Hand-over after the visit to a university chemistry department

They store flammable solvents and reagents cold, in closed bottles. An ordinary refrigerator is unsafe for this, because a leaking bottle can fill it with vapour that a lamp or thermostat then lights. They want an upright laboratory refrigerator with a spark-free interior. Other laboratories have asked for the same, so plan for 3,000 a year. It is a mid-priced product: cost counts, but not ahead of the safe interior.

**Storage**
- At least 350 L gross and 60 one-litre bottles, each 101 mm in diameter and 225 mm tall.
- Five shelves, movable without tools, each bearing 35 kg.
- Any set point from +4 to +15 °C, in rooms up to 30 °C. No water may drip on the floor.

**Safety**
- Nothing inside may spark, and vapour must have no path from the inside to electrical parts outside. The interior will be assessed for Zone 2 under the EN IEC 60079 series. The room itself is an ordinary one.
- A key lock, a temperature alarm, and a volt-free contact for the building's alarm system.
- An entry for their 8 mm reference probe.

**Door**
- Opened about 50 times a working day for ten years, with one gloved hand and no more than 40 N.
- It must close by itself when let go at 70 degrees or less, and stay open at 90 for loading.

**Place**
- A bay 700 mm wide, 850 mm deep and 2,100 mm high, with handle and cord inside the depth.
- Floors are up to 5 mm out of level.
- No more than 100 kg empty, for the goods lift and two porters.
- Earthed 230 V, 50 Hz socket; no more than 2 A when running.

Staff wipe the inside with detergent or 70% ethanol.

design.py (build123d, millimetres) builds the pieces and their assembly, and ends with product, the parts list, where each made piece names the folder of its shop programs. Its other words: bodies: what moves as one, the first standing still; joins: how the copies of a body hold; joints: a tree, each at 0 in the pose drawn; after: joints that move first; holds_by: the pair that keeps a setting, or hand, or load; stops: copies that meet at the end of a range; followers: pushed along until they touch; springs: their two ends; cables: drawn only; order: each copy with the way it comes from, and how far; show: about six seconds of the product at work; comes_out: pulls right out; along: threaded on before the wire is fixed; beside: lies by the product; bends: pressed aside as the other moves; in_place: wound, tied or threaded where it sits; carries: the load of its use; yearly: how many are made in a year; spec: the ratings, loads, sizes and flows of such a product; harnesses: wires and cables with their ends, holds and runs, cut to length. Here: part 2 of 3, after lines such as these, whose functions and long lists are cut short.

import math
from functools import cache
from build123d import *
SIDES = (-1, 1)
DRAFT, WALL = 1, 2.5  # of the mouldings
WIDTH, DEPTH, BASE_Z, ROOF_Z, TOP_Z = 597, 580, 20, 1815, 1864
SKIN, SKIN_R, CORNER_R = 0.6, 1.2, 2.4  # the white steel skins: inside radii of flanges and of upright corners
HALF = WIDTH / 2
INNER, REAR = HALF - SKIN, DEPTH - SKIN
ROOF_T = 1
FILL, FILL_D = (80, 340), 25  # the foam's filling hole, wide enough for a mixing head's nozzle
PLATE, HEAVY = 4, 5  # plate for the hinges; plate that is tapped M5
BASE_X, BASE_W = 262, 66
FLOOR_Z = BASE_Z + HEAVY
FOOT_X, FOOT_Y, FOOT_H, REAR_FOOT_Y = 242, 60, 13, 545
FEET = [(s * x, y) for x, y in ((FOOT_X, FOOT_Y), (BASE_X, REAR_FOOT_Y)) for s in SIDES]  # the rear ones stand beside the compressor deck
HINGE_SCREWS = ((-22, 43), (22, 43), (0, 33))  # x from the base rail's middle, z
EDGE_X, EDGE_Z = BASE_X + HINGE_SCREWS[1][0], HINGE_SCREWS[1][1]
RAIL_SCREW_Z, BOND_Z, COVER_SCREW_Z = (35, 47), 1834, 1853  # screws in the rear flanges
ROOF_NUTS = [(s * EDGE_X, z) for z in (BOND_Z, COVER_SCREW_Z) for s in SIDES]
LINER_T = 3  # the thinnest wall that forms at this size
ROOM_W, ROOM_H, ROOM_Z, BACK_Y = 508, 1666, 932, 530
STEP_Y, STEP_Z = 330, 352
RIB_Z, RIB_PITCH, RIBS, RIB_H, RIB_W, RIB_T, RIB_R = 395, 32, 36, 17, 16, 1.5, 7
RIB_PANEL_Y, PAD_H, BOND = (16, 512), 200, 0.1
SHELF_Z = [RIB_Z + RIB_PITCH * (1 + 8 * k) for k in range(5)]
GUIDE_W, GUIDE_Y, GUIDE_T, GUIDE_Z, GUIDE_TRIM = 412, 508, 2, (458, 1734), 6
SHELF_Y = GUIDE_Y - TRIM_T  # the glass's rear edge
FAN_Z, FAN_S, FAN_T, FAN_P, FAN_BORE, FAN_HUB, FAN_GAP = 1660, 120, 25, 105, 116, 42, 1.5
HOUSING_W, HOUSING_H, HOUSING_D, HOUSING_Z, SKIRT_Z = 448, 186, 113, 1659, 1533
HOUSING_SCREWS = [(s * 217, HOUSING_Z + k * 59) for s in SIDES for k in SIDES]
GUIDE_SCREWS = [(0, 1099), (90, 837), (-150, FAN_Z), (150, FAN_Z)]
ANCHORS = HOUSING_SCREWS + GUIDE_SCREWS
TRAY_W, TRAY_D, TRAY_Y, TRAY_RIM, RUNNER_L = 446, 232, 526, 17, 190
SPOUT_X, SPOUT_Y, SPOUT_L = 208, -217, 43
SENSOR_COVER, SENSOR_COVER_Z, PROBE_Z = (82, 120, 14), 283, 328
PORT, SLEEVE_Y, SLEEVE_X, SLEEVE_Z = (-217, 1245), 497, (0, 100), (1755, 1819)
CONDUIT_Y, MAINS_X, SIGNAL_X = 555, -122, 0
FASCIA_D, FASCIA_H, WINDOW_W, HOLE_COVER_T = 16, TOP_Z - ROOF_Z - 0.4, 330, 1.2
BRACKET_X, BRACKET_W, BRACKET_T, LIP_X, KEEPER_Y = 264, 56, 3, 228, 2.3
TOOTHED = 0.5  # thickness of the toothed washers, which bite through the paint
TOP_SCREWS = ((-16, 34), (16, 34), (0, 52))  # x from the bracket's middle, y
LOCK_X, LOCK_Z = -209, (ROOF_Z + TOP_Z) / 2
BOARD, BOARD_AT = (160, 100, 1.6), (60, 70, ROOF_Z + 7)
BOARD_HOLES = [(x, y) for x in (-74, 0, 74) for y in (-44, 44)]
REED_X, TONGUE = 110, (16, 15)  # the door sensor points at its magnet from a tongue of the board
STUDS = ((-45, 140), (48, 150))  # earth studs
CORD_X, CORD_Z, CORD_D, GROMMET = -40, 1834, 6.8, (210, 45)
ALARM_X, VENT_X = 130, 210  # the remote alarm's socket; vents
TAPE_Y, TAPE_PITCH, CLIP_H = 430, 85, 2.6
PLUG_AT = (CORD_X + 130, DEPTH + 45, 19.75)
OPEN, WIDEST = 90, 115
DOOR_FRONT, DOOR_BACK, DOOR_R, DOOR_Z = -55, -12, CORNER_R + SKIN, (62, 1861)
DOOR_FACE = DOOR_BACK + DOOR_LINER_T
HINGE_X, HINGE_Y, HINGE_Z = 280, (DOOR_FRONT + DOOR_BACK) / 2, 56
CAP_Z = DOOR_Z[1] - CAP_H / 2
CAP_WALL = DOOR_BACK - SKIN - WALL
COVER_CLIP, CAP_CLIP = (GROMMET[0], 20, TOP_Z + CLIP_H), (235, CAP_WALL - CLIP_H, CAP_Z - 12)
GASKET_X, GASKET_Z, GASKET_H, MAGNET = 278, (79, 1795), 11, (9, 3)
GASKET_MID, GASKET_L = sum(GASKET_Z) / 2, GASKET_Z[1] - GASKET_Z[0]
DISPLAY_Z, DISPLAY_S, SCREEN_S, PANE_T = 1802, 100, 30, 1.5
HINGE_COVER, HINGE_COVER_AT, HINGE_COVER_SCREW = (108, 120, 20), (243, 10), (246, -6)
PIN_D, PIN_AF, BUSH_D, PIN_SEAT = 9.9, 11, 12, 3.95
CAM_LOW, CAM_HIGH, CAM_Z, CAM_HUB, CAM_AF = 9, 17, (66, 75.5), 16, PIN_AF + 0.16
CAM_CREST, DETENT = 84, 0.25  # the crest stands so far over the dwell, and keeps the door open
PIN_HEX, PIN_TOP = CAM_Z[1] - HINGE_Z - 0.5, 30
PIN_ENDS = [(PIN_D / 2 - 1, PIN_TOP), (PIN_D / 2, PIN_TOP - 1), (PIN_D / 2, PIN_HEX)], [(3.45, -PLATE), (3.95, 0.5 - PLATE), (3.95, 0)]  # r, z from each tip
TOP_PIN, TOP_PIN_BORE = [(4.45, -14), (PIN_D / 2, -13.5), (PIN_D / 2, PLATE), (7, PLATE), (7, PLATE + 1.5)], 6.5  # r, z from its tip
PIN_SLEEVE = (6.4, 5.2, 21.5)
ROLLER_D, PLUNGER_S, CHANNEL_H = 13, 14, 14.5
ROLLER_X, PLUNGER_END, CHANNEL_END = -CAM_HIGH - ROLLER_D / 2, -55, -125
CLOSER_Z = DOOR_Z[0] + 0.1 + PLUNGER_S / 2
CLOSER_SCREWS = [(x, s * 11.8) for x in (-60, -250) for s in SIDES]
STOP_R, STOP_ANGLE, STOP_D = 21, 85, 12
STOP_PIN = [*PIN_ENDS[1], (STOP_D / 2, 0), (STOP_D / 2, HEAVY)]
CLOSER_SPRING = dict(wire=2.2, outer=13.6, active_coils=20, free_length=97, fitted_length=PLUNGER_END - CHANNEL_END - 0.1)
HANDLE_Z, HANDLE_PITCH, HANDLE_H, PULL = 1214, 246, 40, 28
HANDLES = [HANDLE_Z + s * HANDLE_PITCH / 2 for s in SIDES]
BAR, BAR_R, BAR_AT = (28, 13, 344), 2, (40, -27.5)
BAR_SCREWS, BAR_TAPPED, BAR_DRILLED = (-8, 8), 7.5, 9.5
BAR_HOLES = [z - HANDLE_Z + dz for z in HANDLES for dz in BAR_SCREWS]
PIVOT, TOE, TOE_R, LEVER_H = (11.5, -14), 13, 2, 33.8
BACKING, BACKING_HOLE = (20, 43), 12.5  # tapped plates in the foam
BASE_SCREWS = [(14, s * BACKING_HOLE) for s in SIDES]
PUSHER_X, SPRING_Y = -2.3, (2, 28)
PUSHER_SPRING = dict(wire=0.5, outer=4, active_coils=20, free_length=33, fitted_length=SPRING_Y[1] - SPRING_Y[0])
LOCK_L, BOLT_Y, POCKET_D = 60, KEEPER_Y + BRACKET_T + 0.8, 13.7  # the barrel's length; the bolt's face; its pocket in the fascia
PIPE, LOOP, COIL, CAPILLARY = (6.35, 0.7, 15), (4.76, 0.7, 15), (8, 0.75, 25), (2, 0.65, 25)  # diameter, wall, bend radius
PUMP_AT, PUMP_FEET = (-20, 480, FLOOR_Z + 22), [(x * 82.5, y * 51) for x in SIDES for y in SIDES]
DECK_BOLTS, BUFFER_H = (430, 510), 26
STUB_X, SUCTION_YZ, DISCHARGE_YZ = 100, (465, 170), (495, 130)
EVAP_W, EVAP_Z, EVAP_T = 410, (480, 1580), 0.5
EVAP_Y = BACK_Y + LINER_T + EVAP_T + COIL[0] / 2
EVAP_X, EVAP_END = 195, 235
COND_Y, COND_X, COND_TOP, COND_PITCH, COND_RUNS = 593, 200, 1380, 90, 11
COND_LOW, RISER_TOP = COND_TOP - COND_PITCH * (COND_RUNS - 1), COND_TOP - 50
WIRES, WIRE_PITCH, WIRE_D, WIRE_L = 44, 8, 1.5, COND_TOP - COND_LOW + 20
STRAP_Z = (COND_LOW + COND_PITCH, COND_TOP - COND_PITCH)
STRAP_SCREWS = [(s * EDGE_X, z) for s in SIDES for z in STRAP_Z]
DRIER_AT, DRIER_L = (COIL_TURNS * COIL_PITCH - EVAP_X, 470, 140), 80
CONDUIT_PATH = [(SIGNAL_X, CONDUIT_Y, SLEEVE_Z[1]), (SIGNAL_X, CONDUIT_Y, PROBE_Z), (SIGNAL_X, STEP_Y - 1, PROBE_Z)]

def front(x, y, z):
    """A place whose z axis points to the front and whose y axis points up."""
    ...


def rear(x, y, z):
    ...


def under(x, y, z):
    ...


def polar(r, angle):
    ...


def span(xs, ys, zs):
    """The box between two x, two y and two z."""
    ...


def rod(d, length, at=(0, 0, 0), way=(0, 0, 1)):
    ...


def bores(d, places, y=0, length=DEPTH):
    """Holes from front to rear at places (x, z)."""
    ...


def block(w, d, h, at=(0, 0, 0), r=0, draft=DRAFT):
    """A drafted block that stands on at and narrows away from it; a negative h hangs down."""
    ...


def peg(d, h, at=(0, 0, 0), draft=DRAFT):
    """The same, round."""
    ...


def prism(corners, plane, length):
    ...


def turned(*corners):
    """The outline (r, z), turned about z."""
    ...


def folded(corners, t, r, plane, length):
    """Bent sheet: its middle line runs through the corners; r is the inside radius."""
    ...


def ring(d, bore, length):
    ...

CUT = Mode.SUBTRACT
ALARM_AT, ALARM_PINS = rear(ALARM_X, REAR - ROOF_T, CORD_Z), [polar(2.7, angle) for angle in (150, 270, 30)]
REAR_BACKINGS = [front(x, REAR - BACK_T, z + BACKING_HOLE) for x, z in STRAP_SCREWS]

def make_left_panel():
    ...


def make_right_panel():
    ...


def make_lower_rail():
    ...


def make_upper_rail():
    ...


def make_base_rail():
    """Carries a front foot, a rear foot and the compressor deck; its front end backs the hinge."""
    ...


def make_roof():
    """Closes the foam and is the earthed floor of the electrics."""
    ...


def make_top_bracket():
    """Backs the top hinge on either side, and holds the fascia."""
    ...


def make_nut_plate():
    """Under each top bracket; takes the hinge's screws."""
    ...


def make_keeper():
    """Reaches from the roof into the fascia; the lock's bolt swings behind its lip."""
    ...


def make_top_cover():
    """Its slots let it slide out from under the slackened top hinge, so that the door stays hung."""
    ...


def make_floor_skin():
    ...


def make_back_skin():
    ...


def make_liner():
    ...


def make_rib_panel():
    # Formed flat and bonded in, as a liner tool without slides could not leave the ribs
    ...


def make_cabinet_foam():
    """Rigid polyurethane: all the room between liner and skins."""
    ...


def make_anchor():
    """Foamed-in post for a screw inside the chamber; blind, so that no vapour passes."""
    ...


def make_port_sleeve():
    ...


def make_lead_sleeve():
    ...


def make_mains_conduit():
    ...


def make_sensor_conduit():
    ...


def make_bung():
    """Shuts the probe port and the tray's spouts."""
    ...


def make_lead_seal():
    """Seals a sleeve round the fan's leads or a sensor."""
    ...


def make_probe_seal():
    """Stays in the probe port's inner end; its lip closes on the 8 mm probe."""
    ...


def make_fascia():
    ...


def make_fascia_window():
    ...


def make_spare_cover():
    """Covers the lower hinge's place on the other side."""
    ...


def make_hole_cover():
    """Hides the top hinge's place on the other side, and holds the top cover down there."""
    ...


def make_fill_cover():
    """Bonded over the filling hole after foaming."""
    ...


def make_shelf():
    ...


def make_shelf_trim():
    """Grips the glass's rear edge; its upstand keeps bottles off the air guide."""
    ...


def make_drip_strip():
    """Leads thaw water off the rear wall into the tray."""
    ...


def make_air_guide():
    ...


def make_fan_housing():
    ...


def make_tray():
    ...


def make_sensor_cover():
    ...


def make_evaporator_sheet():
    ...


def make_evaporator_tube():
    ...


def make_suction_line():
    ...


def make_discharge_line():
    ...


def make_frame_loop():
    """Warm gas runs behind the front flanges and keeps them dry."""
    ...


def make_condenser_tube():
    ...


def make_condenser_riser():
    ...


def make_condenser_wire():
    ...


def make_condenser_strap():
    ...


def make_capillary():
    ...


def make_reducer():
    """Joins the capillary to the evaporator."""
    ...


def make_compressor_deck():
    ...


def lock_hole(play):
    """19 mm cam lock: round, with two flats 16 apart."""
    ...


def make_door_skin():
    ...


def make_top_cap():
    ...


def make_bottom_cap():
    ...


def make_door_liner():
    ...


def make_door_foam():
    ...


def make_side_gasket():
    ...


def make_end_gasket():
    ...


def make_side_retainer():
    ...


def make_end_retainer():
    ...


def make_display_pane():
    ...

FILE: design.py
# ---- Hinges and closer

def make_lower_hinge():
    """About its pin."""
    t, y, left, right, mid = PLATE / 2, -HINGE_Y, -52, 18, BASE_X - HINGE_X
    with BuildPart() as hinge:
        add(folded([(-11, -t), (y - t, -t), (y - t, BASE_Z + 1 - HINGE_Z)], PLATE, PLATE, Plane.YZ.offset(left), right - left))
        add(prism([(left, 16), (left, -11), (-14, -11)], Plane.XY.offset(-PLATE), PLATE), mode=CUT)
        add(prism([(5, -11), (right, -11), (right, -5)], Plane.XY.offset(-PLATE), PLATE), mode=CUT)
        add(bores(5.5, [(mid + x, z - HINGE_Z) for x, z in HINGE_SCREWS]), mode=CUT)
        with BuildSketch(Plane(front(mid, y, 30 - HINGE_Z))):
            with Locations(*[(x, 0) for x, _ in HINGE_SCREWS[:2]]):
                SlotOverall(12, 5.5)
        extrude(amount=PLATE, mode=CUT)
        with Locations((0, 0), polar(STOP_R, STOP_ANGLE)):
            Hole(4, PLATE)
    return hinge.part


def make_stop_pin():
    return turned((0, -PLATE), *STOP_PIN, (0, HEAVY))


def make_lower_pin():
    with BuildPart() as pin:
        with BuildSketch():
            RegularPolygon(PIN_AF / 2, 6, major_radius=False)
        extrude(amount=PIN_HEX)
        add(turned((0, PIN_TOP), *PIN_ENDS[0], *reversed(PIN_ENDS[1]), (0, -PLATE)))
    return pin.part


def cam_outline():
    """The roller stands at 180 degrees when the door is shut, climbs over the crest, then runs on a dwell."""
    start, crest, end, top = 170, 180 + CAM_CREST, 188 + WIDEST, CAM_HIGH + DETENT
    with BuildSketch() as outline:
        with BuildLine():
            ThreePointArc(polar(CAM_LOW, start), polar((CAM_LOW + top) / 2, (start + crest) / 2), polar(top, crest))
            Line(polar(top, crest), polar(CAM_HIGH, crest + 4))
            CenterArc((0, 0), CAM_HIGH, crest + 4, end - crest - 4)
            Line(polar(CAM_HIGH, end), (CAM_LOW, 0))
            CenterArc((0, 0), CAM_LOW, 0, start)
        make_face()
        fillet(outline.vertices().sort_by_distance(polar(top, crest))[0], 2)
    return outline.sketch


def make_closer_cam():
    with BuildPart() as cam:
        with BuildSketch(Plane.XY.offset(CAM_Z[0] - HINGE_Z)):
            add(cam_outline())
        extrude(amount=CAM_Z[1] - CAM_Z[0])
        add(rod(CAM_HUB, CAM_Z[0] - HINGE_Z))
        with BuildSketch():
            RegularPolygon(CAM_AF / 2, 6, major_radius=False)
        extrude(amount=PIN_TOP, mode=CUT)
    return cam.part


def make_plunger():
    """About its roller, whose pin lies along y; z is across the door."""
    s, tail = PLUNGER_S, PLUNGER_END - ROLLER_X
    with BuildPart() as plunger:
        add(block(4.5 - tail, s, s, ((4.5 + tail) / 2, 0, -s / 2), draft=0.5))
        add([block(15, 6.4, -s, (0, 0, s / 2), draft=0.5), block(17, 7, -s, (tail + 12, 0, s / 2), 1, 0.5)], mode=CUT)
        add(rod(PIN_SEAT, s, (0, -s / 2, 0), (0, 1, 0)), mode=CUT)
    return plunger.part


def make_spring(wire, outer, fitted_length, **_):
    return ring(outer, outer - 2 * wire, fitted_length)


def make_closer_spring():
    return make_spring(**CLOSER_SPRING)


def make_pusher_spring():
    return make_spring(**PUSHER_SPRING)


def make_closer_plate():
    """Shuts the closer in. With the door widest open its slot ends on the stop pin, and its eye bears on the cam's hub."""
    end, play = CLOSER_SCREWS[-1][0] - 10, 0.5
    with BuildPart() as plate:
        with BuildSketch() as plan:
            Polygon((end, -21), (18, -21), (18, 19), (end, 19), align=None)
            fillet(plan.vertices(), 2)
            SlotArc(Edge.make_circle(STOP_R, start_angle=STOP_ANGLE - WIDEST + math.degrees(play / STOP_R), end_angle=STOP_ANGLE + 35), STOP_D + 2 * play, mode=CUT)
            Circle(CAM_HUB / 2 + 0.25, mode=CUT)
            with Locations(*CLOSER_SCREWS):
                Circle(2.5, mode=CUT)
        extrude(amount=-HEAVY)
    return plate.part


def make_top_hinge():
    x, y = BRACKET_X - HINGE_X, -HINGE_Y
    left, right = x - BRACKET_W / 2, x + BRACKET_W / 2
    with BuildPart() as hinge:
        with BuildSketch() as plan:
            Polygon((right, -12), (right, y + 62), (left, y + 62), (left, 20), (-10, -12), align=None)
            fillet(plan.vertices(), 6)
        extrude(amount=PLATE)
        with Locations(*[(x + dx, y + dy) for dx, dy in TOP_SCREWS]):
            Hole(2.75)
        with Locations((HINGE_COVER_SCREW[0] - HINGE_X, HINGE_COVER_SCREW[1] + y)):
            Hole(2)
        Hole(5)
    return hinge.part


def make_top_pin():
    """Hollow: the display's wires pass along the hinge's axis."""
    return turned((TOP_PIN_BORE / 2, TOP_PIN[0][1]), *TOP_PIN, (TOP_PIN_BORE / 2, TOP_PIN[-1][1]))


def make_pin_sleeve():
    """Keeps the wires off the top pin's edges."""
    return ring(*PIN_SLEEVE)


def make_hinge_cover():
    w, d, h = HINGE_COVER
    x, y = (a - b for a, b in zip(HINGE_COVER_SCREW, HINGE_COVER_AT))
    with BuildPart() as cover:
        add(block(w, d, h, r=6))
        fillet(cover.edges().group_by(Axis.Z)[-1], 2)
        add(block(w - 4, d - 4, h - 2, r=4), mode=CUT)
        add(peg(13, PLATE + 2 - h, (x, y, h - 2)))
        add([peg(9.4, PLATE + 2 - h, (x, y, h)), rod(4.5, h, (x, y, 0))], mode=CUT)  # screw well
    return cover.part


# ---- Handle and lock

def make_handle_base():
    """x runs along the door's edge toward the cabinet, y up, z into the door."""
    with BuildPart() as base:
        add(span((-30, 48), (-HANDLE_H / 2, HANDLE_H / 2), (-7, -4.5)))
        add(block(3, 4, 4.2, (SPRING_Y[1] + 1.5, 0, -4.5)))  # the spring's seat
        for s in SIDES:
            add(block(30, 2.8, 30.5, (-15, s * 18.6, -4.5), draft=0.5))  # cheek
            add(block(4, 12.8, 30.5, (-2, s * 13.6, -4.5), draft=0.5))  # foot, on the door's front
            add([block(50, w, 4.5, (23, s * y, -4.5), draft=0.5) for y, w in ((18.6, 2.8), (8.2, 2))])  # edge, pusher's guide
        add([rod(4.5, 5, (-4.5, y, u), (1, 0, 0)) for u, y in BASE_SCREWS], mode=CUT)
        add(rod(PIN_SEAT, HANDLE_H, (PIVOT[1], -HANDLE_H / 2, PIVOT[0]), (0, 1, 0)), mode=CUT)
    return base.part


def make_handle_lever():
    """The toe drives the pusher; the heel rests on the base's feet, and the horn meets them at full pull."""
    toe, nose, foot = polar(TOE, 180 + PULL / 2), TOE + TOE_R, -PIVOT[1] - 3.85
    horn = polar(11.5, 180 + PULL - math.degrees(math.asin(foot / 11.5)))
    x, y = BAR_AT[0] - BAR[0] / 2, BAR_AT[1] + BAR[1] / 2
    with BuildPart() as lever:
        with BuildSketch():
            with BuildLine():
                CenterArc(toe, TOE_R, 90, 90 + PULL / 2)
                CenterArc((0, 0), nose, 180 + PULL / 2, 60 - PULL / 2)
                Polyline(polar(nose, 240), (x, y - 11), (x, y), (x + 26, y), (x + 26, y + 4), (x + 4, y + 4),
                         (13.5, foot), (9, foot), (8, 6), (0, 6), horn, (-10.5, toe[1] + TOE_R), (toe[0], toe[1] + TOE_R))
            make_face()
        extrude(amount=LEVER_H, taper=0.5)
        with BuildSketch():  # cored from below
            Polygon((-10, -5), (-5.8, -10.5), (23, -27), (23, -18), (27, -18), (12, 7), (11, 7), (10.2, 3), (5, 3), (4.5, -2.5), (2, -5), align=None)
        extrude(amount=LEVER_H - 3, taper=0.5, mode=CUT)
        add(block(3, 6, LEVER_H - 3, (-6, 0, 0), draft=0.5), mode=CUT)
        add(bores(4.5, [(BAR_AT[0], LEVER_H / 2 + z) for z in BAR_SCREWS], y, 4), mode=CUT)
        add([peg(4.4, s * LEVER_H / 2, (0, 0, z), 0.5) for s, z in ((1, 0), (-1, LEVER_H))], mode=CUT)
    return lever.part


def make_pusher():
    """Lies as the base does; its foot reaches round the door's edge to the cabinet's flange."""
    tail, tip = PIVOT[1] + polar(TOE, 180 + PULL / 2)[1] + TOE_R, -DOOR_FRONT - 1
    with BuildPart() as pusher:
        add([block(tip - tail, 14, 4, ((tip + tail) / 2, 0, -2), draft=0.5), block(4, 14, 12, (tip - 2, 0, -2), draft=0.5)])
        add(block(SPRING_Y[1] - SPRING_Y[0] + 4, 4.6, -4, (sum(SPRING_Y) / 2 + 2, 0, 2), draft=0.5), mode=CUT)  # the spring's window
    return pusher.part


def make_handle_bar():
    w, d, length = BAR
    with BuildPart() as bar:
        with BuildSketch():
            RectangleRounded(w, d, BAR_R)
        extrude(amount=length / 2, both=True)
        with Locations(*[rear(0, d / 2, z) for z in BAR_HOLES]):
            Hole(2, BAR_TAPPED)
            Hole(1.65, BAR_DRILLED)
    return bar.part


def make_backing_plate():
    with BuildPart() as plate:
        with BuildSketch():
            RectangleRounded(*BACKING, 2)
        extrude(amount=PLATE)
        with Locations(*[(0, y) for _, y in BASE_SCREWS]):
            Hole(2)
    return plate.part


def make_lock_bolt():
    with BuildPart() as bolt:
        with BuildSketch():
            SlotOverall(34, 16, rotation=90)
            Rectangle(6.3, 6.3, mode=CUT)
        extrude(amount=PLATE)
    return bolt.part


def make_control_board():
    with BuildPart() as board:
        with BuildSketch():
            Rectangle(*BOARD[:2])
            with Locations((REED_X - BOARD_AT[0], -(BOARD[1] + TONGUE[1]) / 2)):
                Rectangle(*TONGUE)
            with Locations(*BOARD_HOLES):
                Circle(1.6, mode=CUT)
        extrude(amount=BOARD[2])
    return board.part


# ---- Bought parts

def make_screw(d, length, head, high, point=0.0):
    """Button or pan head, with its recess; a tapping screw has a point."""
    tip = [(0.1 * d, -length), (d / 2, point - length)] if point else [(0.38 * d, -length), (d / 2, 0.12 * d - length)]
    with BuildPart() as screw:
        add(turned((0, -length), *tip, (d / 2, 0), (head / 2, 0), (head / 2, high), (0, high)))
        fillet(screw.edges().sort_by(Axis.Z)[-1], min(0.8 * high, 0.25 * head))
        with BuildSketch(Plane.XY.offset(high)):
            RegularPolygon(0.3 * d, 6, major_radius=False)
        extrude(amount=-0.6 * high, mode=CUT)
    return screw.part


def make_nut(d, flats, high):
    with BuildPart() as nut:
        with BuildSketch():
            RegularPolygon(flats / 2, 6, major_radius=False)
            Circle(d / 2, mode=CUT)
        extrude(amount=high)
    return nut.part


def make_levelling_foot():
    with BuildPart() as foot:
        add(turned((0, -FOOT_H), (15, -FOOT_H), (15, -9.2), (13.8, -8), (10.8, -8), (8.1, -6), (4, -6), (4, -10), (0, -10)))
        add(Pos(0, 0, -6) * make_nut(8, 14, 6))
    return foot.part


def make_rivet_nut():
    """As set."""
    return turned((4.5, 1.5), (8, 1.5), (8, 0), (5.5, 0), (5.5, -HEAVY), (7.4, -HEAVY), (7.4, -7), (5.5, -7), (5.5, -15.4), (4, -15.4), (4, -7.4), (4.5, -7.4))


def make_clinch_nut():
    return turned((2, 2), (3.95, 2), (3.95, 0), (2.7, 0), (2.7, -0.9), (2, -0.9))


def make_compressor():
    x, y, z = PUMP_AT
    with BuildPart() as pump:
        for t, mode in ((0, Mode.ADD), (3, CUT)):
            with BuildPart(mode=mode) as pot:
                with BuildSketch(Plane.XY.offset(t)):
                    SlotOverall(170 - 2 * t, 136 - 2 * t)
                extrude(amount=165 - 2 * t)
                fillet(pot.edges().group_by(Axis.Z)[-1], 50 - t)
                fillet(pot.edges().group_by(Axis.Z)[0], 30 - t)
        add([span((-98, 98), (-66, 66), (0, 3)), rod(90, 110)])  # foot plate; motor and pump
        add([rod(16, 3, (*foot, 0)) for foot in PUMP_FEET], mode=CUT)
        add([span((-122, -83), (-30, 30), (45, 105)), rod(6.35, 42, (-79, 0, 128), (-1, 0, 0))])
        for sy, sz in (SUCTION_YZ, DISCHARGE_YZ):
            add(rod(8.2, 42, (STUB_X - x, sy - y, sz - z), (-1, 0, 0)))
            add(rod(6.5, 50, (STUB_X - x, sy - y, sz - z), (-1, 0, 0)), mode=CUT)
    return pump.part


def make_buffer():
    return turned((4, 0), (15, 0), (15, 20), (8, 20), (8, 23), (10, 23), (8, BUFFER_H), (4, BUFFER_H))


def make_drier():
    return turned((1.05, 0), (2, 0), (2, 8), (9.5, 18), (9.5, 62), (3.5, 70), (3.5, DRIER_L), (2.45, DRIER_L), (2.45, 69), (7, 61), (7, 19), (1.05, 8.5))


def make_fan_frame():
    with BuildPart() as frame:
        with BuildSketch(Plane.XY, Plane.XY.offset(FAN_T - 4)):
            RectangleRounded(FAN_S, FAN_S, 6)
            Circle(FAN_BORE / 2, mode=CUT)
            with GridLocations(FAN_P, FAN_P, 2, 2):
                Circle(2.15, mode=CUT)
        extrude(amount=4)
        add([ring(FAN_S - 0.4, FAN_BORE, FAN_T), rod(FAN_HUB, 3.4), span((-59, 59), (-2, 2), (0, 3.4)), span((-2, 2), (-59, 59), (0, 3.4))])
    return frame.part


def make_fan_rotor():
    with BuildPart() as rotor:
        add(rod(FAN_HUB, FAN_T - 4.3, (0, 0, 3.8)))
        with Locations((0, 0, 14)), PolarLocations(36, 7):
            Box(38, 26, 1.2, rotation=(42, 0, 0))
    return rotor.part


def make_fan_mount():
    top = FAN_GAP + 4
    return turned((0, -6), (1.5, -6), (3, -GUIDE_T), (2.1, -GUIDE_T), (2.1, 0), (4, 0), (4, FAN_GAP), (2.1, FAN_GAP), (2.1, top), (2.9, top), (1.2, top + 5), (0, top + 5))


def make_probe():
    return rod(3, 20, (0, 0, -10))


def make_display():
    with BuildPart() as display:
        add([span((-38, 38), (-24, 24), (-5, 0)), span((-SCREEN_S / 2, SCREEN_S / 2), (-SCREEN_S / 2, SCREEN_S / 2), (0, PANE_T))])
        add(span((8, 20), (13, 19), (-11, -5)))  # JST PH socket
    return display.part


def make_lock_barrel():
    with BuildPart() as barrel:
        extrude(lock_hole(0), -LOCK_L)
        add(turned((0, 0), (11.5, 0), (11.5, 1.5), (10.5, 2.5), (0, 2.5)))
        Hole(6.55)
    return barrel.part


def make_lock_plug():
    end = DOOR_FRONT - BOLT_Y
    with BuildPart() as plug:
        add([rod(13, 2.5 - end, (0, 0, end)), span((-3, 3), (-3, 3), (end - 3.8, end))])
        add([span((-1.15, 1.15), (-3.9, 3.9), (-14, 3)), rod(4, 10, (0, 0, end - 4))], mode=CUT)
    return plug.part


def make_key():
    with BuildPart() as key:
        with BuildSketch(Plane.YZ):
            with Locations((0, -2)):
                Rectangle(7.5, 24)
            with Locations((0, 16.5)):
                Ellipse(11, 12)
            with Locations((0, 23)):
                Circle(2.5, mode=CUT)
        extrude(amount=1, both=True)
    return key.part


def make_blanking_plug():
    with BuildPart() as plug:
        add(turned((9.5, 0), (9.5, -SKIN), (10.1, -SKIN), (9.2, -7), (8.6, -7), (8.6, 0)))
        Box(12, 30, 30, mode=Mode.INTERSECT)
        add(turned((0, 1.5), (10, 1.2), (12, 0.6), (12, 0), (0, 0)))
    return plug.part


def make_grooved_pin():
    return turned((0, 0), (2, 0), (2, HANDLE_H / 2), (2.12, HANDLE_H), (0, HANDLE_H))


def make_bush():
    return turned((5.02, 1), (9, 1), (9, 0), (6.03, 0), (6.03, -9), (5.02, -9))


def make_grommet():
    return turned((3.5, 2), (7, 2), (7, 0), (5, 0), (5, -1), (6.2, -1), (5, -3), (3.5, -3))


def make_cable_clip():
    """About its bundle, which runs along y."""
    with BuildPart() as clip:
        add([span((-6, 6), (-6, 6), (-CLIP_H, -1.6)), span((-2.5, 2.5), (-3, 3), (-2, 2.5))])
        add(rod(2.9, 6, (0, -3, 0), (0, 1, 0)), mode=CUT)
    return clip.part


def make_cord_grip():
    with BuildPart() as grip:
        add(turned((CORD_D / 2, 0), (5.9, 0), (5.9, -1.1), (6.5, -1.1), (5.1, -9.6), (CORD_D / 2, -9.6)))
        Box(20, 10.6, 30, mode=Mode.INTERSECT)
        add(ring(15, CORD_D, 6.4))
    return grip.part


def make_alarm_socket():
    return turned((4.8, -6.5), (6, -6.5), (6, -2), (7.5, -2), (7.5, 0), (6, 0), (6, 9.5), (4.8, 9.5))


def make_alarm_insert():
    return rod(9.6, 7.5, (0, 0, -6.5)) - [rod(1, 7.5, (*at, -6.5)) for at in ALARM_PINS]


def make_alarm_pins():
    return Compound([rod(1, 17.5, (*at, -10)) for at in ALARM_PINS])


def make_mains_plug():
    with BuildPart() as plug:
        add(turned((0, 0), (5, 0), (6, -24), (11, -24), (19.75, -40), (19.75, -44.5), (18.4, -44.5), (18.4, -62), (0, -62)))
        add([rod(4.8, 19, (0, s * 9.5, -81)) for s in SIDES])
    return plug.part


DOOR = Pos(HINGE_X, HINGE_Y) * Rot(0, 0, OPEN) * Pos(-HINGE_X, -HINGE_Y)  # swings what is drawn shut


def on_door(x, y, z):
    return list((DOOR * Pos(x, y, z)).position)


PIVOT_X, PIVOT_Y = PIVOT[0] - HALF, PIVOT[1] + DOOR_FRONT
BAR_X, BAR_Y = PIVOT_X + BAR_AT[0], PIVOT_Y + BAR_AT[1]

if __name__ == "__main__":
    m3, m4x6, m4x10 = make_screw(3, 6, 5.6, 2.4), make_screw(4, 6, 8, 3.1), make_screw(4, 10, 7.6, 2.2)
    m5x8, m5, m5x14 = (make_screw(5, length, 9.5, 2.75) for length in (8, 10, 14))
    tapping, long_tapping = (make_screw(4.2, length, 8, 3.5, 3.4) for length in (13, 16))
    toothed = ring(8, 4.3, TOOTHED)
    shelf, trim, anchor, bung, bush, wire = make_shelf(), make_shelf_trim(), make_anchor(), make_bung(), make_bush(), make_condenser_wire()
    ribs = make_rib_panel()
    uprights = [DOOR * Location((s * GASKET_X, DOOR_FACE, GASKET_MID), (0, 90 - 90 * s, 0)) for s in SIDES]
    crosses = [DOOR * Location((0, DOOR_FACE, z), (0, -90 * s, 0)) for s, z in zip(SIDES, GASKET_Z)]
    in_pocket = Pos(0, GASKET_H - 0.8 - MAGNET[1] / 2)
    edges = [DOOR * Pos(-HALF, DOOR_FRONT, z) * Plane.YZ.location for z in HANDLES]
    closer = DOOR * Pos(HINGE_X, HINGE_Y)
    mounts = [(PUMP_AT[0] + x, PUMP_AT[1] + y) for x, y in PUMP_FEET]
    posts = [(BOARD_AT[0] + x, BOARD_AT[1] + y) for x, y in BOARD_HOLES]
    lock = DOOR * front(LOCK_X, DOOR_FRONT, LOCK_Z)
    assembly = Compound(children=[
        Location() * make_liner(),  # Liner-1
        *[Location((s * ROOM_W / 2, 0, RIB_Z), (0, 0, s * (DRAFT - 90))) * front(-s * sum(RIB_PANEL_Y) / 2, -RIB_T - BOND, 0) * ribs for s in SIDES],  # Rib panel
        Location() * make_left_panel(),  # Left panel-1
        Location() * make_right_panel(),  # Right panel-1
        Location() * make_lower_rail(),  # Lower rail-1
        Location() * make_upper_rail(),  # Upper rail-1
        *[Pos(s * BASE_X, 0, 0) * make_base_rail() for s in SIDES],  # Base rail
        *[under(x, y, BASE_Z) * make_rivet_nut() for x, y in FEET],  # Rivet nut
        *[rear(s * EDGE_X, DEPTH, z) * m5x8 for s in SIDES for z in RAIL_SCREW_Z],  # Rail screw
        Location() * make_floor_skin(),  # Floor skin-1
        Location() * make_back_skin(),  # Back skin-1
        rear(FILL[0], REAR, FILL[1]) * make_fill_cover(),  # Fill cover-1
        Location() * make_roof(),  # Roof-1
        *[Pos(s * BRACKET_X, 0, ROOF_Z) * make_top_bracket() for s in SIDES],  # Top bracket
        *[Pos(s * BRACKET_X, 0, TOP_Z - SKIN - BRACKET_T) * make_nut_plate() for s in SIDES],  # Nut plate
        Location() * make_keeper(),  # Keeper-1
        *[front(x, REAR - ROOF_T, z) * make_clinch_nut() for x, z in ROOF_NUTS],  # Clinch nut
        *[rear(x, DEPTH, z) * toothed for x, z in ROOF_NUTS[:2]],  # Toothed washer
        *[rear(x, DEPTH + TOOTHED, z) * m4x6 for x, z in ROOF_NUTS[:2]],  # Bonding screw
        Location() * make_cabinet_foam(),  # Cabinet foam-1
        *[front(x, BACK_Y + LINER_T, z) * anchor for x, z in ANCHORS],  # Anchor
        front(PORT[0], REAR, PORT[1]) * make_port_sleeve(),  # Port sleeve-1
        *[Pos(x, SLEEVE_Y, SLEEVE_Z[0]) * make_lead_sleeve() for x in SLEEVE_X],  # Lead sleeve
        under(MAINS_X, CONDUIT_Y, SLEEVE_Z[1]) * make_mains_conduit(),  # Mains conduit-1
        Location() * make_sensor_conduit(),  # Sensor conduit-1
        rear(PORT[0], REAR, PORT[1]) * bung,  # Bung-1
        *[under(x, SLEEVE_Y, SLEEVE_Z[0]) * make_lead_seal() for x in SLEEVE_X],  # Lead seal
        front(*CONDUIT_PATH[-1]) * make_lead_seal(),  # Lead seal-3
        front(PORT[0], BACK_Y - 1, PORT[1]) * make_probe_seal(),  # Probe seal-1
        *[Pos(x, y, FOOT_H) * make_levelling_foot() for x, y in FEET],  # Levelling foot
        *[Pos(x, y, FOOT_H) * rod(8, 50, (0, 0, -10)) for x, y in FEET],  # Foot stud
        front(0, FASCIA_D, LOCK_Z) * make_fascia(),  # Fascia-1
        front(0, 0, LOCK_Z) * make_fascia_window(),  # Fascia window-1
        *[rear(s * BRACKET_X, FASCIA_D + BRACKET_T, LOCK_Z) * tapping for s in SIDES],  # Fascia screw
        Location() * make_top_cover(),  # Top cover-1
        *[rear(x, DEPTH + SKIN, z) * toothed for x, z in ROOF_NUTS[2:]],  # Toothed washer
        *[rear(x, DEPTH + SKIN + TOOTHED, z) * m4x6 for x, z in ROOF_NUTS[2:]],  # Cover screw
        Pos(-BRACKET_X, 0, TOP_Z) * make_hole_cover(),  # Hole cover-1
        Pos(*GROMMET, TOP_Z) * make_grommet(),  # Grommet-1
        ALARM_AT * make_alarm_socket(),  # Alarm socket-1
        ALARM_AT * make_alarm_insert(),  # Alarm insert-1
        ALARM_AT * make_alarm_pins(),  # Alarm pins-1
        rear(ALARM_X, REAR, CORD_Z) * make_nut(12, 14, 2),  # Alarm nut-1
        front(-BASE_X, 0, EDGE_Z - 3) * make_spare_cover(),  # Spare cover-1
        *[front(x - BASE_X, -WALL, z) * m5 for x, z in HINGE_SCREWS[:2]],  # Spare screw
        Pos(-BRACKET_X, TOP_SCREWS[2][1], TOP_Z + HOLE_COVER_T) * m5,  # Spare screw-3
        *[Pos(0, SHELF_Y, z) * shelf for z in SHELF_Z],  # Shelf
        *[Pos(0, SHELF_Y, z) * trim for z in SHELF_Z],  # Shelf trim
        front(0, BACK_Y, 0) * make_air_guide(),  # Air guide-1
        *[front(x, GUIDE_Y, z) * tapping for x, z in GUIDE_SCREWS],  # Guide screw
        *[front(x * FAN_P / 2, GUIDE_Y, FAN_Z + z * FAN_P / 2) * make_fan_mount() for x in SIDES for z in SIDES],  # Fan mount
        front(0, GUIDE_Y - FAN_GAP, FAN_Z) * make_fan_frame(),  # Fan frame-1
        front(0, GUIDE_Y - FAN_GAP, FAN_Z) * make_fan_rotor(),  # Fan rotor-1
        front(0, GUIDE_Y, HOUSING_Z) * make_fan_housing(),  # Fan housing-1
        *[front(x, GUIDE_Y - WALL, z) * tapping for x, z in HOUSING_SCREWS],  # Housing screw
        Pos(0, BACK_Y, RIB_Z + 45) * make_drip_strip(),  # Drip strip-1
        Pos(0, TRAY_Y, RIB_Z) * make_tray(),  # Tray-1
        *[under(s * SPOUT_X, TRAY_Y + SPOUT_Y, RIB_Z - SPOUT_L) * bung for s in SIDES],  # Bung
        front(SIGNAL_X, STEP_Y, SENSOR_COVER_Z) * make_sensor_cover(),  # Sensor cover-1
        under(SLEEVE_X[1], SLEEVE_Y, SLEEVE_Z[0]) * make_probe(),  # Probe-1
        front(*CONDUIT_PATH[-1]) * make_probe(),  # Probe-2
        front(0, BACK_Y + LINER_T + EVAP_T, 0) * make_evaporator_sheet(),  # Evaporator sheet-1
        Location() * make_evaporator_tube(),  # Evaporator tube-1
        Location() * make_suction_line(),  # Suction line-1
        Location() * make_discharge_line(),  # Discharge line-1
        Location() * make_frame_loop(),  # Frame loop-1
        Location() * make_condenser_riser(),  # Condenser riser-1
        Location() * make_condenser_tube(),  # Condenser tube-1
        *[Pos((k - (WIRES - 1) / 2) * WIRE_PITCH, COND_Y + (LOOP[0] + WIRE_D) / 2, COND_LOW - 10) * wire for k in range(WIRES)],  # Condenser wire
        *[Pos(0, DEPTH, z) * make_condenser_strap() for z in STRAP_Z],  # Condenser strap
        *[rear(x, DEPTH + 1, z) * m4x6 for x, z in STRAP_SCREWS],  # Strap screw
        rear(*DRIER_AT) * make_drier(),  # Drier-1
        Location() * make_capillary(),  # Capillary-1
        Pos(-EVAP_X, EVAP_Y, EVAP_END) * make_reducer(),  # Reducer-1
        Pos(0, 0, FLOOR_Z) * make_compressor_deck(),  # Compressor deck-1
        *[Pos(s * FOOT_X, y, FLOOR_Z + 2) * m5x8 for s in SIDES for y in DECK_BOLTS],  # Deck screw
        *[Pos(x, y, FLOOR_Z + 2) * make_buffer() for x, y in mounts],  # Buffer
        *[Pos(x, y, FLOOR_Z + 2) * ring(8, 6.4, BUFFER_H) for x, y in mounts],  # Buffer sleeve
        Pos(PUMP_AT) * make_compressor(),  # Compressor-1
        *[under(x, y, FLOOR_Z) * make_screw(6, 40, 10.5, 3.3) for x, y in mounts],  # Compressor screw
        *[Pos(x, y, FLOOR_Z + 2 + BUFFER_H) * ring(18, 6.4, 1.6) for x, y in mounts],  # Compressor washer
        *[Pos(x, y, FLOOR_Z + 3.6 + BUFFER_H) * (make_nut(6, 10, 5.2) + ring(9, 6, 7)) for x, y in mounts],  # Compressor nut
        *[Pos(x, y, ROOF_Z - ROOF_T) * ring(4.2, 3, 8) for x, y in posts],  # Standoff
        Pos(BOARD_AT) * make_control_board(),  # Control board-1
        *[Pos(x, y, BOARD_AT[2] + BOARD[2]) * m3 for x, y in posts],  # Board screw
        *[Pos(x, y, ROOF_Z - ROOF_T) * rod(4, 12) for x, y in STUDS],  # Earth stud
        *[Pos(x, y, ROOF_Z + 1) * ring(7.6, 4.1, 0.9) for x, y in STUDS],  # Earth washer
        *[Pos(x, y, ROOF_Z + 1.9) * make_nut(4, 7, 3.2) for x, y in STUDS],  # Earth nut
        rear(CORD_X, REAR, CORD_Z) * make_cord_grip(),  # Cord grip-1
        Location(PLUG_AT, (0, -90, 0)) * make_mains_plug(),  # Mains plug-1
        Pos(HINGE_X, HINGE_Y, HINGE_Z) * make_lower_hinge(),  # Lower hinge-1
        Pos(HINGE_X, HINGE_Y, HINGE_Z) * make_lower_pin(),  # Lower pin-1
        Pos(HINGE_X, HINGE_Y, HINGE_Z) * Pos(*polar(STOP_R, STOP_ANGLE)) * make_stop_pin(),  # Stop pin-1
        Pos(HINGE_X, HINGE_Y, HINGE_Z) * make_closer_cam(),  # Closer cam-1
        *[front(BASE_X + x, -PLATE, z) * m5 for x, z in HINGE_SCREWS],  # Lower hinge screw
        Pos(HINGE_X, HINGE_Y, TOP_Z) * make_top_hinge(),  # Top hinge-1
        Pos(HINGE_X, HINGE_Y, TOP_Z) * make_top_pin(),  # Top pin-1
        Pos(HINGE_X, HINGE_Y, TOP_Z + TOP_PIN[0][1] - 1) * make_pin_sleeve(),  # Pin sleeve-1
        *[Pos(BRACKET_X + x, y, TOP_Z + PLATE) * m5x14 for x, y in TOP_SCREWS],  # Top hinge screw
        Pos(*HINGE_COVER_AT, TOP_Z) * make_hinge_cover(),  # Hinge cover-1
        Pos(*HINGE_COVER_SCREW, TOP_Z + PLATE + 2) * m4x6,  # Hinge cover screw-1
        DOOR * make_door_skin(),  # Door skin-1
        DOOR * front(0, DOOR_FRONT + SKIN, CAP_Z) * make_top_cap(),  # Top cap-1
        DOOR * Pos(0, HINGE_Y, DOOR_Z[0]) * make_bottom_cap(),  # Bottom cap-1
        DOOR * rear(0, DOOR_BACK, GASKET_MID) * make_door_liner(),  # Door liner-1
        DOOR * make_door_foam(),  # Door foam-1
        *[place * make_side_retainer() for place in uprights],  # Side retainer
        *[place * make_end_retainer() for place in crosses],  # End retainer
        *[place * make_side_gasket() for place in uprights],  # Side gasket
        *[place * make_end_gasket() for place in crosses],  # End gasket
        *[place * in_pocket * Box(*MAGNET, GASKET_L - 12) for place in uprights],  # Side magnet
        *[place * in_pocket * Box(*MAGNET, 2 * GASKET_X - 12) for place in crosses],  # End magnet
        closer * under(0, 0, DOOR_Z[0] + CHANNEL_H) * bush,  # Hinge bush-1
        closer * Pos(0, 0, DOOR_Z[1] - 0.1) * bush,  # Hinge bush-2
        closer * front(ROLLER_X, 0, CLOSER_Z) * make_plunger(),  # Plunger-1
        closer * Pos(ROLLER_X, 0, CLOSER_Z - 2.5) * ring(ROLLER_D, 4, 5),  # Roller-1
        closer * Pos(ROLLER_X, 0, CLOSER_Z - 6) * rod(4, 12),  # Roller pin-1
        closer * Location((CHANNEL_END + 0.1, 0, CLOSER_Z), (0, 90, 0)) * make_closer_spring(),  # Closer spring-1
        closer * Pos(0, 0, DOOR_Z[0]) * make_closer_plate(),  # Closer plate-1
        *[closer * under(x, y, DOOR_Z[0] - HEAVY) * long_tapping for x, y in CLOSER_SCREWS],  # Closer screw
        *[DOOR * rear(BASE_SCREWS[0][0] - HALF, DOOR_FRONT + SKIN, z) * make_backing_plate() for z in HANDLES],  # Backing plate
        *[place * make_backing_plate() for place in REAR_BACKINGS],  # Backing plate
        *[place * make_handle_base() for place in edges],  # Handle base
        *[DOOR * front(u - HALF, DOOR_FRONT - 3.85, z + dz) * m4x10 for z in HANDLES for u, dz in BASE_SCREWS],  # Base screw
        *[place * Pos(0, 0, PUSHER_X) * make_pusher() for place in edges],  # Pusher
        *[DOOR * rear(PUSHER_X - HALF, DOOR_FRONT + SPRING_Y[0], z) * make_pusher_spring() for z in HANDLES],  # Pusher spring
        *[DOOR * Pos(PIVOT_X, PIVOT_Y, z - LEVER_H / 2) * make_handle_lever() for z in HANDLES],  # Handle lever
        *[DOOR * Pos(PIVOT_X, PIVOT_Y, z - HANDLE_H / 2) * make_grooved_pin() for z in HANDLES],  # Lever pin
        DOOR * Pos(BAR_X, BAR_Y, HANDLE_Z) * make_handle_bar(),  # Handle bar-1
        *[DOOR * rear(BAR_X, BAR_Y + BAR[1] / 2 + 3.92, HANDLE_Z + z) * m4x10 for z in BAR_HOLES],  # Bar screw
        lock * make_lock_barrel(),  # Lock barrel-1

        lock * make_lock_plug(),  # Lock plug-1
        lock * make_key(),  # Key-1
        DOOR * rear(LOCK_X, DOOR_BACK - SKIN, LOCK_Z) * make_nut(19, 22, 3),  # Lock nut-1
        DOOR * rear(LOCK_X, BOLT_Y, LOCK_Z) * make_lock_bolt(),  # Lock bolt-1
        DOOR * rear(LOCK_X, BOLT_Y + PLATE, LOCK_Z) * toothed,  # Toothed washer-5
        DOOR * rear(LOCK_X, BOLT_Y + PLATE + TOOTHED, LOCK_Z) * m4x10,  # Bolt screw-1
        DOOR * front(-LOCK_X, DOOR_FRONT, LOCK_Z) * make_blanking_plug(),  # Blanking plug-1
        DOOR * front(REED_X, CAP_WALL, CAP_Z - 6) * rod(20, 4),  # Door magnet-1
        Pos(COVER_CLIP) * make_cable_clip(),  # Cable clip-1
        DOOR * Location(CAP_CLIP, (90, 0, 90)) * make_cable_clip(),  # Cable clip-2
        DOOR * front(0, DOOR_FRONT, DISPLAY_Z) * make_display_pane(),  # Display pane-1
        DOOR * front(0, DOOR_FRONT, DISPLAY_Z) * make_display(),  # Display-1
    ])


def copies(name, count):
    return [f"{name}-{k + 1}" for k in range(count)]


def made(material, finish, *names, **more):
    return {name: {"folder": name.lower().replace(" ", "_"), "material": material, "finish": finish, **more} for name in names}


def bought(what, *names, **more):
    return {name: {"bought": what, **more} for name in names}


def thread(male, d, pitch, start, end):
    return {"male": male, "d": d, "pitch": pitch, "from": [0, 0, start], "to": [0, 0, end]}


def joined(how, one, *others):
    return [[other, one, how] for other in others]


def put(way, travel, *names):
    return {"put": list(names), "from": way, "travel": travel}


def on_roof(x, d):
    """Aluminium tape holds a cable on the roof at three places."""
    return {name: {"by": "tape", "on": "Roof-1", "at": [x, TAPE_Y - k * TAPE_PITCH, ROOF_Z + d / 2], "along": BACK} for k, name in enumerate(TAPED[::2])}


def socket(ref, **more):
    return {"board": "Control board-1", "ref": ref, **more}


def earth(k):
    return {"on": f"Earth stud-{k}", "by": "ring M4", "at": [*STUDS[k - 1], ROOF_Z], "out": BACK, "row": UP}


def leads(name, unit, out, through, x, ref, length, wires):
    """A unit's own two leads: through its sleeve, over the roof, to the board."""
    top_x, top_y, top = through[-1]
    return {"name": name, "after": "Control board-1", "holds": on_roof(x, 2.6),
            "ends": {"unit": {"on": unit, "by": "lead", "at": through[0], "out": out}, "board": socket(ref, fitted_in_place=True, keyed="colour")},
            "runs": [{"via": ["unit", length, *through[1:], [top_x, top_y - 5, top + 16], [top_x + 10, top_y - 30, top + 20], *TAPED, 168, "board"], "cover": "grey sleeve"}],
            "wires": [[net, f"unit.{pin}", f"board.{pin}", *wire] for pin, (net, *wire) in enumerate(wires, 1)]}


UP, DOWN, FRONT, BACK, LEFT, RIGHT = [0, 0, 1], [0, 0, -1], [0, -1, 0], [0, 1, 0], [-1, 0, 0], [1, 0, 0]
OUTSIDE, INSIDE, EDGE = RIGHT, LEFT, FRONT  # the open door's sides
GX12, FOOT = "GX aviation connector, 12 mm panel socket, 3 pins, 125 V, 5 A", "levelling foot, fixed base M8 x 40, base 30, 100 kg"
PAINT, PLASTIC = "white paint", "white plastic"
PANELS, REAR_PLATES = ["Left panel-1", "Right panel-1"], copies("Backing plate", 6)[2:]
SHELVES = range(1, len(SHELF_Z) + 1)
GRIP = on_door(BAR_X, BAR_Y, HANDLE_Z)
TAPED = ["rear", TAPE_PITCH, "middle", TAPE_PITCH, "front"]
ALARM_NETS = (("NO", "orange"), ("COMMON", "white"), ("NC", "violet"))
DISPLAY_NETS = (("+5V", "red"), ("GND", "black"), ("SDA", "white"), ("SCL", "yellow"))

product = {
    "name": "Spark-free laboratory refrigerator, 394 L",
    "yearly": 3000,
    "pieces": {
        **made("steel DC01", PAINT, "Left panel", "Right panel", "Lower rail", "Upper rail", "Top cover", "Door skin"),
        **made("galvanised steel DX51D", "zinc steel", "Floor skin", "Back skin", "Fill cover", "Roof", "Keeper", "Compressor deck"),
        **made("mild steel S235", "zinc steel", "Base rail", "Top bracket", "Nut plate", "Top hinge", "Top pin", "Backing plate"),
        **made("structural steel S355", "zinc steel", "Lower hinge", "Lower pin", "Stop pin", "Closer plate", "Lock bolt"),
        **made("sintered steel", "blackened steel", "Closer cam"),
        **made("spring steel", "blackened steel", "Closer spring", "Pusher spring"),
        **made("HIPS", PLASTIC, "Liner", "Rib panel", "Door liner", "Air guide", "Sensor cover", "Tray", "Anchor"),
        **made("foam", "#e6d9a8 plastic", "Cabinet foam", "Door foam"),  # rigid polyurethane foam
        **made("ABS V0", PLASTIC, "Fascia"),
        **made("ABS", PLASTIC, "Fan housing", "Spare cover", "Hole cover", "Hinge cover", "Top cap", "Bottom cap"),
        **made("PA6-GF30", PLASTIC, "Handle base", "Handle lever"),
        **made("acetal (POM)", PLASTIC, "Pusher", "Plunger"),
        **made("acrylic", "black plastic", "Fascia window", "Display pane"),
        **made("PVC", PLASTIC, "Shelf trim", "Drip strip", "Side retainer", "End retainer", "Port sleeve", "Lead sleeve", "Pin sleeve", "Mains conduit", "Sensor conduit"),
        **made("TPE", "#dcdcdc plastic", "Side gasket", "End gasket"),
        **made("silicone", PLASTIC, "Bung", "Lead seal", "Probe seal"),
        **made("soda-lime glass", "clear", "Shelf"),  # toughened after cutting, as 40 kg need
        **made("aluminium 6063-T6", PAINT, "Handle bar"),
        **made("aluminium 1050-H14", "aluminium", "Evaporator sheet"),
        **made("copper", "copper", "Evaporator tube", "Suction line", "Discharge line", "Frame loop", "Capillary", "Reducer"),
        **made("steel DC01", "black paint", "Condenser riser", "Condenser tube", "Condenser wire", "Condenser strap"),
        **made("FR4", "green", "Control board"),
        **bought("ISO7380 M5x8", "Rail screw", "Deck screw"),
        **bought("ISO7380 M5x10", "Spare screw", "Lower hinge screw"),
        **bought("ISO7380 M5x14", "Top hinge screw"),
        **bought("ISO7380 M6x40", "Compressor screw"),
        **bought("ISO7040 M6", "Compressor nut"),
        **bought("large or penny washer ISO7093 M6, 18 x 1.6, zinc steel", "Compressor washer", material="zinc steel", finish="zinc steel", grams=2.8),
        **bought("ISO7380 M4x10", "Base screw", "Bar screw", "Bolt screw"),
        **bought("ISO7045 M4x6", "Hinge cover screw", "Strap screw", "Cover screw", "Bonding screw"),
        **bought("toothed lock washer M4, DIN 6798 A, 4.3 x 8 x 0.5", "Toothed washer", material="spring steel", finish="zinc steel", grams=0.1),
        **bought("CLINCH M4", "Clinch nut"),
        **bought("blind rivet nut M8, flat head, sheet 3-5.5, steel", "Rivet nut", material="zinc steel", finish="zinc steel", grams=7.3, set=True,
                 threads=[thread(False, 8, 1.25, -7.4, -15.4)]),
        **bought("ISO7045 M3x6", "Board screw"),
        **bought("TAPPING 4.2x13", "Fascia screw", "Guide screw", "Housing screw", finish="stainless steel"),
        **bought("TAPPING 4.2x16", "Closer screw"),
        **bought("STANDOFF M3x8", "Standoff"),
        **bought("STUD M4x12", "Earth stud"),
        **bought("ISO4032 M4", "Earth nut"),
        **bought("spring lock washer M4, DIN 127 B, 4.1 x 7.6 x 0.9", "Earth washer", material="spring steel", finish="zinc steel", grams=0.2),
        **bought("grooved pin 4 x 40, half-length taper grooves, ISO 8745", "Lever pin", material="stainless steel", finish="stainless steel", grams=4),
        **bought("ISO2338 4x12", "Roller pin"),
        **bought("BEARING 624", "Roller"),
        **bought("MAGNET 20x4", "Door magnet"),
        **bought("flexible magnet strip 9 x 3, 1704 long", "Side magnet", material="bonded ferrite magnet", finish="black", grams=166),
        **bought("flexible magnet strip 9 x 3, 544 long", "End magnet", material="bonded ferrite magnet", finish="black", grams=53),
        **bought(FOOT, "Levelling foot", material="pa6", finish="grey plastic", grams=3.7),
        **bought(FOOT, "Foot stud", material="zinc steel", finish="zinc steel", grams=17,
                 threads=[thread(True, 8, 1.25, 0, 40)]),
        **bought("hermetic compressor R600a 230 V 50 Hz 90 W with solid-state starter and sealed overload protector, both non-sparking", "Compressor", material="steel", finish="black paint", grams=6400),
        **bought("compressor mounting rubber 30 x 26, for a 16 mm hole", "Buffer", material="rubber", finish="black rubber", grams=16),
        **bought("steel spacer 8 x 6.4 x 26", "Buffer sleeve", material="zinc steel", finish="zinc steel", grams=3.7),
        **bought("filter drier 19 x 80, molecular sieve, for 4.76 tube and 2 capillary", "Drier", material="copper", finish="copper", grams=36),
        **bought("axial fan 120 x 120 x 25, 12 V 2 W, brushless, potted, Ex ec", "Fan frame", "Fan rotor", material="pbt, glass-filled", finish="light grey plastic", grams=85),
        **bought("pull-through fan mount, 4.3 hole", "Fan mount", material="silicone", finish="grey rubber", grams=0.4),
        **bought("NTC 10k temperature sensor, potted in a capsule 3 x 20, with leads", "Probe", material="stainless steel", finish="stainless steel", grams=1),
        **bought("OLED display module with touch keys, I2C, 5 V 0.2 W", "Display", material="glass", finish="dark grey plastic", grams=22),
        **bought("cam lock 19 x 60, quarter turn, 2 keys", "Lock barrel", material="zinc die-cast", finish="chrome", grams=52, threads=[thread(True, 19, 1, 0, -LOCK_L)]),
        **bought("cam lock 19 x 60, quarter turn, 2 keys", "Lock plug", material="zinc die-cast", finish="chrome", grams=50,
                 threads=[thread(False, 4, 0.7, DOOR_FRONT - BOLT_Y - 3.8, DOOR_FRONT - BOLT_Y + 6)]),
        **bought("lock nut M19 x 1", "Lock nut", material="zinc steel", finish="zinc steel", grams=3, threads=[thread(False, 19, 1, 0, 3)]),
        **bought("key of the cam lock", "Key", material="brass", finish="nickel", grams=8),
        **bought("hole plug 19 x 16, head 24", "Blanking plug", material="pa66", finish=PLASTIC, grams=1, flexible=True),
        **bought("flanged plain bush 10 x 12 x 10, flange 18, plastic", "Hinge bush", material="acetal", finish=PLASTIC, grams=0.7),
        **bought("rubber grommet for a 10 mm hole, 10 x 7, 1 mm panel", "Grommet", material="rubber", finish="black rubber", grams=0.6),
        **bought("self-adhesive cable clip 12 x 12, for 3 mm", "Cable clip", material="pa66", finish=PLASTIC, grams=0.3),
        **bought("snap-in strain relief for 1 mm sheet and a 6.8 mm cord", "Cord grip", material="pa6", finish="black plastic", grams=1.4),
        **bought(GX12, "Alarm socket", material="zinc alloy, nickel plated", finish="nickel", grams=5.2,
                 threads=[thread(True, 12, 1, 0, 9.5)]),
        **bought(GX12, "Alarm insert", material="phenolic", finish="black plastic", grams=0.6),
        **bought(GX12, "Alarm pins", material="brass, silver plated", finish="brass", grams=0.3),
        **bought("panel nut M12 x 1, 14 x 2", "Alarm nut", material="brass", finish="nickel", grams=1, threads=[thread(False, 12, 1, 0, 2)]),
        **bought("European mains plug CEE 7/7, 10 A, moulded on its cord", "Mains plug", material="pvc", finish="light grey plastic", grams=45),
    },
    "bodies": {
        "cabinet": ["Liner-1"],
        "door": ["Door skin-1", "Top cap-1", "Bottom cap-1", "Door liner-1", "Door foam-1", "Closer plate-1", "Closer spring-1", "Lock barrel-1", "Lock nut-1",
                 "Blanking plug-1", "Door magnet-1", "Cable clip-2", "Display pane-1", "Display-1", *copies("Closer screw", 4), *copies("Base screw", 4),
                 *[one for name in ("Side retainer", "End retainer", "Side gasket", "End gasket", "Side magnet", "End magnet", "Hinge bush", "Backing plate", "Handle base", "Lever pin", "Pusher spring")
                   for one in copies(name, 2)]],
        "handle": ["Handle bar-1", *copies("Handle lever", 2), *copies("Bar screw", 4)],
        **{f"pusher {k}": [f"Pusher-{k}"] for k in (1, 2)},
        "plunger": ["Plunger-1", "Roller-1", "Roller pin-1"],
        "bolt": ["Lock plug-1", "Lock bolt-1", "Toothed washer-5", "Bolt screw-1"],
        "key": ["Key-1"],
        "fan": ["Fan rotor-1"],
        "tray": ["Tray-1", "Bung-2", "Bung-3"],
        **{f"shelf {k}": [f"Shelf-{k}", f"Shelf trim-{k}"] for k in SHELVES},
    },
    "joins": [
        # Before foaming, aluminium tape beds the evaporator tube on its sheet and the frame loop on the flanges
        *joined("glue", "Cabinet foam-1", "Liner-1", *PANELS, "Lower rail-1", "Upper rail-1", "Floor skin-1", "Back skin-1", "Roof-1", *copies("Base rail", 2),  # the foam itself bonds them
                "Frame loop-1", "Evaporator tube-1", "Mains conduit-1", "Sensor conduit-1", "Port sleeve-1", *copies("Lead sleeve", 2), *copies("Anchor", len(ANCHORS))),
        *joined("glue", "Door foam-1", "Door skin-1", "Top cap-1", "Bottom cap-1", "Door liner-1", *copies("Backing plate", 2), *copies("Side retainer", 2), *copies("End retainer", 2)),  # likewise
        *joined("glue", "Liner-1", "Evaporator sheet-1", "Sensor cover-1", "Drip strip-1", *copies("Rib panel", 2)),
        *joined("glue", "Display pane-1", "Display-1", "Door skin-1"),
        *joined("glue", "Back skin-1", "Fill cover-1", *REAR_PLATES), ["Pin sleeve-1", "Top pin-1", "glue"],
        ["Fascia window-1", "Fascia-1", "glue"], ["Cable clip-1", "Top cover-1", "glue"], *joined("glue", "Top cap-1", "Door magnet-1", "Cable clip-2"),
        *[[f"Shelf trim-{k}", f"Shelf-{k}", "glue"] for k in SHELVES],
        *joined("weld", "Roof-1", *copies("Top bracket", 2), "Keeper-1"),  # spot welds
        *[[f"Nut plate-{k}", f"Top bracket-{k}", "weld"] for k in (1, 2)], ["Top pin-1", "Top hinge-1", "weld"],  # projection welds
        *joined("weld", "Condenser tube-1", *copies("Condenser wire", WIRES), *copies("Condenser strap", 2)),  # resistance welds at the crossings
        *joined("weld", "Lower hinge-1", "Lower pin-1", "Stop pin-1"),  # plug welds from below
        *[[side, end, "weld"] for side in copies("Side gasket", 2) for end in copies("End gasket", 2)],  # hot-plate welds
        *joined("solder", "Compressor-1", "Discharge line-1", "Suction line-1"),  # all brazed by torch
        *joined("solder", "Frame loop-1", "Discharge line-1", "Condenser riser-1"),
        *joined("solder", "Drier-1", "Condenser tube-1", "Capillary-1"),
        *joined("solder", "Evaporator tube-1", "Reducer-1", "Suction line-1"),
        ["Condenser riser-1", "Condenser tube-1", "solder"], ["Capillary-1", "Reducer-1", "solder"],
        *joined("press", "Roof-1", *copies("Standoff", 6), *copies("Earth stud", 2), *copies("Clinch nut", 4)),
        *[[f"Rivet nut-{k}", f"Base rail-{2 - k % 2}", "stake"] for k in range(1, 5)],
